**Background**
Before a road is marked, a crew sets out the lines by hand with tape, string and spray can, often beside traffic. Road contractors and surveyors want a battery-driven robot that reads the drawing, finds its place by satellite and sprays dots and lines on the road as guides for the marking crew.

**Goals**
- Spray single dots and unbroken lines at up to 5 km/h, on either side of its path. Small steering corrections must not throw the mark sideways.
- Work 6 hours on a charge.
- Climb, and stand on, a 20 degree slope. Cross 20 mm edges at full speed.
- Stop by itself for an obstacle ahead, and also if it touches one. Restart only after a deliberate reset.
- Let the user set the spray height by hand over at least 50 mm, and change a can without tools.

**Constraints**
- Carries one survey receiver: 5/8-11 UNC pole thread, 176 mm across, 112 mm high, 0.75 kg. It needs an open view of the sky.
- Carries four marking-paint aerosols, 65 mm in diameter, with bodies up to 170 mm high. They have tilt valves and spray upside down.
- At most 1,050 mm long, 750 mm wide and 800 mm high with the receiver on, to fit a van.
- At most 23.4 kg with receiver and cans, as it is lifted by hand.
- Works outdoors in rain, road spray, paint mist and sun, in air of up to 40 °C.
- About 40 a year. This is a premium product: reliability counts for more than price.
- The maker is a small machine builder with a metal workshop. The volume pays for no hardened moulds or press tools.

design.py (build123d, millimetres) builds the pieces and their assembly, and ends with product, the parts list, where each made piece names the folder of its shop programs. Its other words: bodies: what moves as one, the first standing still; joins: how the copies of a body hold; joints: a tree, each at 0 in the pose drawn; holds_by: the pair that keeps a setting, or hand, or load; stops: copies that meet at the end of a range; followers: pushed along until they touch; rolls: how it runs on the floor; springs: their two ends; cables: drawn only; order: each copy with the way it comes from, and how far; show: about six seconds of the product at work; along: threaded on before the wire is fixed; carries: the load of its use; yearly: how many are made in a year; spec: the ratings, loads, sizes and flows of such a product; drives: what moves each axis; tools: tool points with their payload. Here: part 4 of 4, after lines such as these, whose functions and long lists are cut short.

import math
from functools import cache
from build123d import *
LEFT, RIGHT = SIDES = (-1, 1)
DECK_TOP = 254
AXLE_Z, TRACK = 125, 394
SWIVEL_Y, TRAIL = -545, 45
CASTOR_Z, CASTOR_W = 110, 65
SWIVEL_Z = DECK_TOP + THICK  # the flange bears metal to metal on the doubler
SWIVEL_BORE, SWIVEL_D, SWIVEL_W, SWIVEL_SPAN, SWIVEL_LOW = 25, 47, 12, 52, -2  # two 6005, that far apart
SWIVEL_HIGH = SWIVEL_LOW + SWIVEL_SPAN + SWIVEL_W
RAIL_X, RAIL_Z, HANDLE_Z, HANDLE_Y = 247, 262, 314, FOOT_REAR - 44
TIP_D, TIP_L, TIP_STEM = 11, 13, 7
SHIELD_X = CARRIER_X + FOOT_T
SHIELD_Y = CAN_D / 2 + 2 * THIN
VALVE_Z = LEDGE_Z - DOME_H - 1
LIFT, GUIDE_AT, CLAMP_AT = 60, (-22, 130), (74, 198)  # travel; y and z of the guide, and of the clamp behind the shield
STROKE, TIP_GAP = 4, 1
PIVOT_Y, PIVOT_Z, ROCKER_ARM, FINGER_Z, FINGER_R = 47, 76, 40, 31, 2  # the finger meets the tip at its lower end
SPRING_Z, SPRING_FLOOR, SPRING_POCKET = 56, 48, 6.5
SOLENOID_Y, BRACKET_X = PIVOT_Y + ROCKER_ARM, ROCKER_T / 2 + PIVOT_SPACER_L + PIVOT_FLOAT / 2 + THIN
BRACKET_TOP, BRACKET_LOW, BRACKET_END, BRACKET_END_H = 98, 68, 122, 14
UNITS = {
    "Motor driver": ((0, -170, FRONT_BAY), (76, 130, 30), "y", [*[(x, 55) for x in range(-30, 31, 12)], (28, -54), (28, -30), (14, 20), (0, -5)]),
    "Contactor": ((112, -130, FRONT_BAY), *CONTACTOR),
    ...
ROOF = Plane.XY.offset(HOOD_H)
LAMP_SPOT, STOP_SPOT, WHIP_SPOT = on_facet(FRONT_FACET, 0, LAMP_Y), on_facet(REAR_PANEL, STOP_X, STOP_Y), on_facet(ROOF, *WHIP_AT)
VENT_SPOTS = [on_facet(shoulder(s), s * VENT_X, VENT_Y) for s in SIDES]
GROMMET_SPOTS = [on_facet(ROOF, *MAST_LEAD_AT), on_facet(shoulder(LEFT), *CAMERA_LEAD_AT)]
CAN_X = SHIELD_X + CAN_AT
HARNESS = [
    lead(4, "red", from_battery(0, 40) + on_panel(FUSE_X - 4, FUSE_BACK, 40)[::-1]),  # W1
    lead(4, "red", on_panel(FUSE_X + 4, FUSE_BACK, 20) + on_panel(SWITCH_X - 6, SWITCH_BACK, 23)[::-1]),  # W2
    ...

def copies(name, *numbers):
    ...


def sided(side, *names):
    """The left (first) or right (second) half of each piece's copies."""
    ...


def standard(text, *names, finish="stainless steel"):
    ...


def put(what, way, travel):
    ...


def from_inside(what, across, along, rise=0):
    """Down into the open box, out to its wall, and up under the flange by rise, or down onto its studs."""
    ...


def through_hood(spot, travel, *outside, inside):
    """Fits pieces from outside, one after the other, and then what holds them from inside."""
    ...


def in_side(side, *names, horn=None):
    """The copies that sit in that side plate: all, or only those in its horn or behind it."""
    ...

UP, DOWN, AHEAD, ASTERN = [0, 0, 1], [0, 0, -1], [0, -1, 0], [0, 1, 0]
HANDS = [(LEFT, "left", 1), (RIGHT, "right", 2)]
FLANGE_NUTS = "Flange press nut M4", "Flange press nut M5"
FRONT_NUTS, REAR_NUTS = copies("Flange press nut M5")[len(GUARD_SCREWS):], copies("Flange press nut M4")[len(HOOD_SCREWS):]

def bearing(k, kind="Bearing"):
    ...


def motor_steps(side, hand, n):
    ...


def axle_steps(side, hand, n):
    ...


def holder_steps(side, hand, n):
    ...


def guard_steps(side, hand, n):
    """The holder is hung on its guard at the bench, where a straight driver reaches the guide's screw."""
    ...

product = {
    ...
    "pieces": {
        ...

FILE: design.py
        **standard("ISO7380 M5x12", "Wheel screw"), **standard("ISO7380 M5x14", "Rail screw"), **standard("ISO7380 M5x16", "Post screw", "Fork screw"),
        **standard("ISO4762 M5x12", "Gear screw"), **standard("ISO4762 M6x16", "Swivel screw"),
        **standard("ISO4762 M6x20", "Housing screw", "End screw"), **standard("ISO4017 M8x20", "Axle bolt"), **standard("ISO7089 M8", "Axle washer"),
        **standard("ISO10511 M4", "Floor nut", "Deck nut", "Tray nut", "Lamp nut", "Edge nut"), **standard("ISO7040 M5", "Battery nut"),
        **standard("ISO4026 M4x8", "Set screw"), **standard("ISO4035 M8", "Antenna nut"),
        **standard("ISO4035 M4", "Plunger nut"), **standard("ISO4035 M12x1.5", "Vent nut"),
    },
    "bodies": {
        "chassis": ["Pan-1"],
        **{f"{hand} wheel": sided(s, "Gear shaft", "Gear key", "Coupling", "Coupling spider", "Set screw", "Axle key", "Stub axle", "Hub key", "Hub", "Rim", "Tyre",
                                  "Wheel screw")
           + copies("Bearing inner ring", 2 * n - 1, 2 * n) + copies("Spacer", 2 * n - 1, 2 * n) + [f"End washer-{n}", f"End screw-{n}"] for s, hand, n in HANDS},
        "fork": ["Castor stem-1", "Swivel tube-1", *copies("Swivel inner ring"), "Swivel washer-1", "End screw-3", "Fork crown-1", *copies("Fork leg"), *copies("Fork screw"),
                 "Castor axle-1", "Castor tube-1", *copies("Axle washer"), *copies("Axle bolt"), *copies("Bearing inner ring", 5, 6), *copies("Spacer", 5, 6)],
        "castor": ["Castor rim-1", "Castor tyre-1", *copies("Bearing outer ring", 5, 6)],
        **{f"{hand} holder": [f"{hand.capitalize()} shield-1"]
           + sided(s, "Ledge", "Holder press nut", "Guide bush", "Guide screw", "Clamp lug", "Clamp bolt", "Clamp washer", "Clamp knob",
                   "Can strap", "Strap stud", "Strap washer", "Strap nut", "Solenoid bracket", "Solenoid", "Solenoid boot", "Solenoid press nut", "Solenoid screw",
                   "Pivot pin", "Pivot clip", "Pivot spacer", "Spring stud", "Rocker spring", "Spray can")
           for s, hand, n in HANDS},
        **{f"{hand} rocker": sided(s, "Rocker") for s, hand, n in HANDS},
        **{f"{hand} plunger": sided(s, "Plunger", "Plunger nut", "Plunger cap") for s, hand, n in HANDS},
        **{f"{hand} tip": sided(s, "Spray tip") for s, hand, n in HANDS},
    },
    "joins": [
        # All welds are TIG; they also close the tubes' ends and the box's bend reliefs, which are drawn open
        # The hood's screws have a nylon patch, as threadlocker cracks ASA. All others without a locknut, but for the hand screws,
        # are set in medium threadlocker, which also seals them; it isn't listed
        *[row for s, hand, n in HANDS for own in [hand.capitalize()] for row in [
            [f"{own} side-1", "Pan-1", "weld"], [f"{own} side-1", "Bumper-1", "weld"], [f"Fork leg-{n}", "Fork crown-1", "weld"],
            *[[c, f"{own} shield-1", "weld"] for c in sided(s, "Ledge", "Clamp lug", "Solenoid bracket")], [f"Rack hoop-{n}", f"Rack plate-{n}", "weld"],
            *[[c, f"{own} rail-1", "weld"] for c in sided(s, "Rail foot", "Carrier")],
            *[[c, f"{own} stay-1", "weld"] for c in sided(s, "Stay foot", "Carrier")],
            *[[c, f"{own} shield-1", "press"] for c in sided(s, "Holder press nut", "Spring stud", "Strap stud")],
            *[[c, f"Solenoid bracket-{n}", "press"] for c in sided(s, "Solenoid press nut")],
            [f"Tyre-{n}", f"Rim-{n}", "glue"],  # polyurethane adhesive on the primed seat
            *[[c, f"{own} side-1", "press"] for c in in_side(s, "Side press nut", *FLANGE_NUTS)],
            [f"Lip seal-{n}", f"Bearing housing-{n}", "press"], [f"Spray can-{n}", f"Ledge-{n}", "rests"]]],
        *[[c, "Pan-1", "press"] for c in FRONT_NUTS + REAR_NUTS],
        *[[c, host, "press"] for host, names in (("Pan-1", ("Floor stud", "Battery stud")), ("Bumper-1", ("Bumper press nut", "Bumper press nut M4")),
                                                 ("Mast bridge-1", ("Bridge press nut",)),
                                                 ("Deck-1", ("Deck press nut M4", "Deck press nut M5", "Deck press nut M6", "Deck stud")),
                                                 ("Electronics tray-1", ("Tray stud", "Standoff"))) for name in names for c in copies(name)],
        *[[f"Bearing inner ring-{2 * n + k}", shaft, "press"] for n, shaft in enumerate(copies("Stub axle")) for k in (1, 2)],
        *[[c, "Castor stem-1", "press"] for c in copies("Swivel inner ring")], *[[c, "Swivel housing-1", "press"] for c in copies("Swivel outer ring")],
        *[[f"Bearing outer ring-{2 * n + k}", seat, "press"] for n, seat in enumerate((*copies("Bearing housing"), "Castor rim-1")) for k in (1, 2)],
        *[[c, "Mast-1", "glue"] for c in copies("Mast stud")], ["Hood gasket-1", "Deck-1", "glue"],
        *[[c, "Battery strap-1", "glue"] for c in copies("Battery pad")],
        # The three housings are screwed down metal to metal, on seats that are masked from the powder coat; anaerobic flange sealant,
        # which has no thickness to set, seals them.
        ["Bearing housing-1", "Left side-1", "glue"], ["Bearing housing-2", "Right side-1", "glue"], ["Swivel housing-1", "Castor doubler-1", "glue"],
        # The deck is screwed down on a thin bed of polymer sealant, which is drawn without thickness
        *[["Deck-1", c, "glue"] for c in ("Pan-1", "Left side-1", "Right side-1", "Bumper-1", "Castor doubler-1")],
        ["Lamp lens-1", "Lamp-1", "glue"],  # as the lamp is sold
        ["Stop doubler-1", "Hood-1", "glue"], ["Spare can-1", "Rack plate-1", "rests"], ["Short can-1", "Rack plate-2", "rests"],
    ],
    "joints": [
        *[{"name": f"{hand} drive", "type": "hinge", "on": "chassis", "moves": f"{hand} wheel", "at": [s * TRACK / 2, 0, AXLE_Z], "axis": [1, 0, 0]}
          for s, hand, n in HANDS],
        {"name": "castor swivel", "type": "hinge", "on": "chassis", "moves": "fork", "at": [0, SWIVEL_Y, SWIVEL_Z + (SWIVEL_LOW + SWIVEL_HIGH) / 2], "axis": UP},
        {"name": "castor wheel", "type": "hinge", "on": "fork", "moves": "castor", "at": [0, SWIVEL_Y + TRAIL, CASTOR_Z], "axis": [1, 0, 0]},
        *[joint for s, hand, n in HANDS for joint in [
            {"name": f"{hand} height", "type": "slide", "on": "chassis", "moves": f"{hand} holder", "at": [s * SHIELD_X, *GUIDE_AT], "axis": UP,
             "range": [0, LIFT], "holds_by": [f"Clamp bolt-{n}", f"Carrier-{n}"]},
            {"name": f"{hand} spray", "type": "slide", "on": f"{hand} holder", "moves": f"{hand} plunger", "at": [s * CAN_X, SOLENOID_Y, BRACKET_TOP],
             "axis": DOWN, "range": [0, STROKE]},
            {"name": f"{hand} rocker", "type": "hinge", "on": f"{hand} holder", "moves": f"{hand} rocker", "at": [s * CAN_X, PIVOT_Y, PIVOT_Z], "axis": [-1, 0, 0],
             "range": [0, 6]},
            {"name": f"{hand} valve", "type": "hinge", "on": f"{hand} holder", "moves": f"{hand} tip", "at": [s * CAN_X, 0, VALVE_Z], "axis": [-1, 0, 0],
             "range": [0, 18]}]],
    ],
    "stops": [stop for s, hand, n in HANDS for stop in [
        *[{"joint": f"{hand} height", "at": end, "between": [f"Guide bush-{n}", f"Carrier-{n}"]} for end in (0, LIFT)],
        *[{"joint": f"{hand} spray", "at": end, "between": [f"Plunger-{n}", f"Solenoid-{n}"]} for end in (0, STROKE)]]],
    "followers": [follower for s, hand, n in HANDS for follower in [
        {"joint": f"{hand} rocker", "between": [f"Rocker-{n}", f"Plunger cap-{n}"], "toward": -1},
        {"joint": f"{hand} valve", "between": [f"Spray tip-{n}", f"Rocker-{n}"], "toward": -1}]],
    # The spring lifts rocker and plunger clear of the tip, with or without a can.
    "springs": [{"copy": f"Rocker spring-{n}", "from": [f"{hand} holder", [s * CAN_X, SHIELD_Y, SPRING_Z]], "to": [f"{hand} rocker", [s * CAN_X, SPRING_FLOOR, SPRING_Z]]}
                for s, hand, n in HANDS],
    # A 20 degree slope asks 5.6 N m, and 0.5 m/s2 another 0.8.
    # A solenoid stays on for a whole line, on the regulated rail. Valve, spring and friction (0.3) ask 17.4 N; it gives 25 when it has
    # settled at 87 C in air of 40 C, whatever the pack's charge.
    "drives": [drive for s, hand, n in HANDS for drive in [
        {"joint": f"{hand} drive", "by": [f"Gearhead-{n}", f"Gear shaft-{n}"], "rated": 6.4, "peak": 12, "speed": 720, "brake": True},
        {"joint": f"{hand} spray", "by": [f"Solenoid-{n}", f"Plunger-{n}"], "rated": 25, "peak": 40, "speed": 130}]],
    "tools": [{"on": f"Ledge-{n}", "at": [s * CAN_X, 0, VALVE_Z - TIP_STEM - TIP_L], "payload_kg": 0.7} for s, hand, n in HANDS],
    "rolls": {"along": AHEAD, "wheels": [["left drive", "Tyre-1"], ["right drive", "Tyre-2"], ["castor wheel", "Castor tyre-1"]]},
    "carries": [{"on": ["Mast stud-2"], "newtons": 15}, {"on": copies("Ledge") + copies("Rack plate"), "newtons": 25}],
    # Rails. Pack, 21 to 29.4 V (the controller ends work at 21.5), 30 A: battery, W1, fuse, W2, main switch, W3, distribution block; return W4; all 4 mm2.
    # Charging, 7 A: socket, W38, 10 A fuse, W39, battery; return W46; all 4 mm2.
    # Drive rail at the pack's voltage, 22 A peak: block, W5, contactor, W6, second contactor, W7, motor driver; return W8.
    # The resistor bridges the second contactor (W41). Only the driver and the three converters see the pack's voltage.
    # Regulated 24 V, 3 A: block, W17, converter, W44, safety relay (0.1 A). From there go the contactors' coils (0.2 A), the brakes (0.5 A),
    # and by W21 the board with lamp and sensors (0.3 A) and the spray rail (1 A) that the relay cuts.
    # 12 V, 5 A: W15, converter, W22, computer, which feeds the receiver (W34), camera (W35) and USB socket (W36).
    # 5 V, 3 A: W16, converter, W23, modem (data W24). 5 V, 1 A: the board's regulator feeds radio (W27) and inertial unit (W28), with CAN.
    # Motors, brakes and encoders: the driver's two channels, left W9, W10, W11 and right W12, W13, W14. CAN: computer W25, board, driver W26.
    # Solenoids: the board's Q1 and Q2, W29 and W30. Lamp: Q3, W33. Ultrasonic sensors: board inputs, W31 and W32. Whip antenna: radio, W37.
    # The ultrasonic sensors see 1.3 m ahead, and the robot stops from full speed in 0.4; the safety edge meets what they miss.
    # If they see an obstacle as it drives ahead, the board's Q4 cuts the radio's supply (W27) until it stands, and the radio's stop contacts open.
    # Stop button (W19), radio stop (W20) and safety edge (W45) open the safety relay. It drops both contactors (W18, W40) and the spray rail, and
    # by W42 the driver's two STO inputs and the only supply of its brake outputs, so that the brakes close whatever the motors feed back.
    # It closes again only when the reset button (W43) is pressed and let go while both mirror contacts (W18, W40) show their contactors open:
    # first the contactor, onto the 10 ohm resistor (3 A), and 0.5 s later the second contactor, onto the charged driver.
    # W19, W33, W34, W35 and W37 lie in loops under the hood, so that it is lifted and laid beside the robot with its leads plugged in.
    # W1 to W8, W38, W39 and W46 are single cores and the rest sheathed cables; their plugs and the ties that bind them into looms aren't drawn
    "cables": HARNESS,
    "order": [
        {"put": ["Pan-1"]}, put("Left side-1", [LEFT, 0, 0], 40), put("Right side-1", [RIGHT, 0, 0], 40), put("Bumper-1", AHEAD, 40),
        *[from_inside(in_side(s, "Side press nut"), -50 * s, -20) for s in SIDES],
        *[from_inside(in_side(s, *FLANGE_NUTS, horn=False), -40 * s, -25, 10) for s in SIDES],
        put([c for s in SIDES for c in in_side(s, *FLANGE_NUTS, horn=True)] + copies("Bumper press nut") + copies("Bumper press nut M4"), DOWN, 10),
        from_inside(REAR_NUTS, 0, -30, 10), from_inside(FRONT_NUTS, 0, 30, 10),
        put(copies("Floor stud") + copies("Battery stud"), DOWN, 20),
        *[step for hand in HANDS for step in motor_steps(*hand)],
        put("Battery tray-1", UP, 180), put(["Safety edge-1", "Edge rail-1"], AHEAD, 20), put(copies("Edge nut"), ASTERN, 15),
        *[step for s, hand, n in HANDS
          for step in (put(f"Gland seal-{n}", [s, 0, 0], 15), put(f"Gland-{n}", [s, 0, 0], 15), from_inside([f"Gland nut-{n}"], -50 * s, 0))],
        put(copies("Sensor seal"), AHEAD, 15), *[put(sided(s, "Ultrasonic sensor", "Sensor face"), AHEAD, 50) for s in SIDES], put(copies("Sensor nut"), ASTERN, 45),
        put("Panel seal-2", AHEAD, 15), {"put": ["Main switch-1"], "path": [[0, -55, 0], [-35, 0, 0], [0, 0, 150]]}, put("Panel nut-2", ASTERN, 20),
        put(copies("Panel seal")[2:], ASTERN, 15), put(["Reset button-1", "USB socket-1", "Charge socket-1", "Charge fuse holder-1", "Fuse holder-1"], ASTERN, 50),
        {"put": copies("Panel nut")[2:], "path": [[0, -50, 0], [12, 0, 0], [0, 0, 150]]},
        *[step for hand in HANDS for step in axle_steps(*hand)],
        from_inside(["Computer-1"], 30, 0, -15),
        put([f"{name}-1" for name, unit in UNITS.items() if unit[0][2] < DECK_TOP and name != "Computer"], UP, 180), put(copies("Floor nut"), UP, 20),
        {"group": "deck", "steps": [{"put": ["Deck-1"]}, put([c for d in (4, 5, 6) for c in copies(f"Deck press nut M{d}")] + copies("Deck stud"), DOWN, 15)]},
        put("@deck", UP, 30), put(copies("Deck screw"), UP, 15), put(["Castor doubler-1", "Inertial unit-1"], UP, 20), put(copies("Deck nut") + copies("Doubler screw"), UP, 20),
        put(copies("Sensor grommet"), DOWN, 10), put(copies("Sensor cable tie"), UP, 10),
        {"group": "swivel", "steps": [{"put": ["Swivel housing-1"]}, put(bearing(2, "Swivel"), DOWN, 80), put("Swivel tube-1", DOWN, 70), put(bearing(1, "Swivel"), DOWN, 25),
                                      put("Swivel circlip-1", DOWN, 15), put("Castor stem-1", DOWN, 80),
                                      put("Swivel washer-1", UP, 10), put("End screw-3", UP, 25)]},
        put("@swivel", UP, 60), put(copies("Swivel screw"), UP, 25),
        {"group": "fork", "steps": [{"put": ["Fork crown-1"]}, *[put(f"Fork leg-{n}", [s, 0, 0], 10) for s, hand, n in HANDS]]},
        put("@fork", DOWN, 15), put(copies("Fork screw"), DOWN, 20),
        {"group": "castor wheel", "steps": [{"put": ["Castor rim-1", "Castor tyre-1"]}, put(bearing(5), [LEFT, 0, 0], 20), put("Castor tube-1", [RIGHT, 0, 0], 65),
                                            put(bearing(6), [RIGHT, 0, 0], 20), put("Castor axle-1", [RIGHT, 0, 0], 90),
                                            put("Spacer-5", [LEFT, 0, 0], 15), put("Spacer-6", [RIGHT, 0, 0], 15)]},
        put("@castor wheel", DOWN, 140),
        *[put(f"{name}-{n}", [s, 0, 0], 25) for s, hand, n in HANDS for name in ("Axle washer", "Axle bolt")],
        {"group": "bridge", "steps": [{"put": ["Mast bridge-1"]}, put(copies("Bridge press nut"), DOWN, 10), put("Mast socket-1", UP, 10),
                                      put(copies("Socket screw"), UP, 20)]},
        put("@bridge", UP, 40), put(copies("Frame screw"), UP, 15), put(copies("Rubber mount"), UP, 15),
        {"group": "electronics", "steps": [{"put": ["Electronics tray-1"]}, put(copies("Tray stud") + copies("Standoff"), DOWN, 15),
                                           put(["Modem-1", "Radio-1", "Controller board-1"], UP, 20),
                                           put(copies("Tray nut") + copies("Board screw"), UP, 15)]},
        put("@electronics", UP, 30), put(copies("Tray screw"), UP, 15),
        put("Camera post-1", [LEFT, 0, 0], 30), put(copies("Post screw"), [LEFT, 0, 0], 20),
        *[step for hand in HANDS for step in holder_steps(*hand) + guard_steps(*hand)],
        {"group": "hold-down", "steps": [{"put": ["Battery strap-1"]}, put(copies("Battery pad"), DOWN, 160)]},
        put("Battery-1", UP, 200), put("@hold-down", UP, 200), put(copies("Battery nut"), UP, 20),
        put("Hood gasket-1", UP, 120),
        {"group": "hood", "steps": [
            {"put": ["Hood-1"]},
            put("Stop doubler-1", list(-STOP_SPOT.z_dir), 10),
            *through_hood(STOP_SPOT, 45, ["Panel seal-1"], ["Stop switch-1", "Stop button-1"], inside=["Panel nut-1"]),
            *through_hood(LAMP_SPOT, 18, ["Vent seal-3", *copies("Lamp seal")], ["Lamp-1", "Lamp lens-1"], copies("Lamp screw"), inside=copies("Lamp nut")),
            *[step for n, spot in enumerate(VENT_SPOTS, 1) for step in through_hood(spot, 12, f"Vent seal-{n}", f"Vent-{n}", inside=f"Vent nut-{n}")],
            *through_hood(ROOF, 15, ["Antenna seal-1", "Mast grommet-1", "Lead grommet-1"], "Whip antenna-1", inside=["Antenna nut-1", "Receiver cable tie-1"]),
            *through_hood(GROMMET_SPOTS[1], 10, "Camera grommet-1", inside="Camera cable tie-1")]},
        put("@hood", UP, 120), put(copies("Hood spacer"), UP, 10), put(copies("Hood screw"), UP, 20),
        put("Camera-1", UP, 50), put("Camera knob-1", [LEFT, 0, 0], 20),
        {"group": "mast", "steps": [{"put": ["Mast-1"]}, put("Mast stud-1", DOWN, 30), put("Mast stud-2", UP, 30)]},
        put("@mast", UP, 60), put(["Receiver-1", "Radome-1"], UP, 25), put("Stub antenna-1", DOWN, 15),
        *[put(sided(s, "Spray can", "Spray tip"), UP, 260) for s in SIDES],
        put(["Spare can-1", "Spare can cap-1"], UP, 130), put(["Short can-1", "Short can cap-1"], UP, 130),
    ],
    "show": [
        {"light": True, "seconds": 0.2},
        *[step for run in (250, 500) for step in ({"move": {"roll": run}, "seconds": 0.8}, {"move": {"right spray": STROKE}, "seconds": 0.2},
                                                  {"move": {"right spray": 0}, "seconds": 0.2})],
        {"move": {"left spray": STROKE}, "seconds": 0.2}, {"move": {"roll": 900}, "seconds": 1.2}, {"move": {"left spray": 0}, "seconds": 0.2},
        {"move": {"left height": LIFT, "right height": LIFT}, "seconds": 0.8},
        {"move": {"roll": 750, "castor swivel": 180}, "seconds": 0.8}, {"move": {"roll": 0}, "seconds": 1.2},
    ],
    "spec": {
        "size": [900, 650, 714], "grams": 23400, "volts": 24, "watts": 70, "run_hours": 6,
        "work": [{"drive": f"{hand} spray", "by": "motor", "out": f"{hand} valve", "travel": 12, "newtons": 120, "rated": 25} for s, hand, n in HANDS],
        "loads": [
            {"on": "Castor axle-1", "newtons": 1100, "way": [0, 0.574, 0.819]},  # a 20 mm edge at full speed
            {"on": "Receiver-1", "newtons": 100, "way": ASTERN},  # twice the push that tips the robot
            {"on": "Right rail-1", "newtons": 180, "way": UP, "at": [RAIL_X, -140, RAIL_Z]},  # half the robot, snatched up
            {"on": "Ledge-2", "newtons": 100, "way": DOWN}, {"on": "Stop button-1", "newtons": 200, "way": list(-STOP_SPOT.z_dir)},
            {"joint": "right drive", "newton_metres": 12}],
    },
}
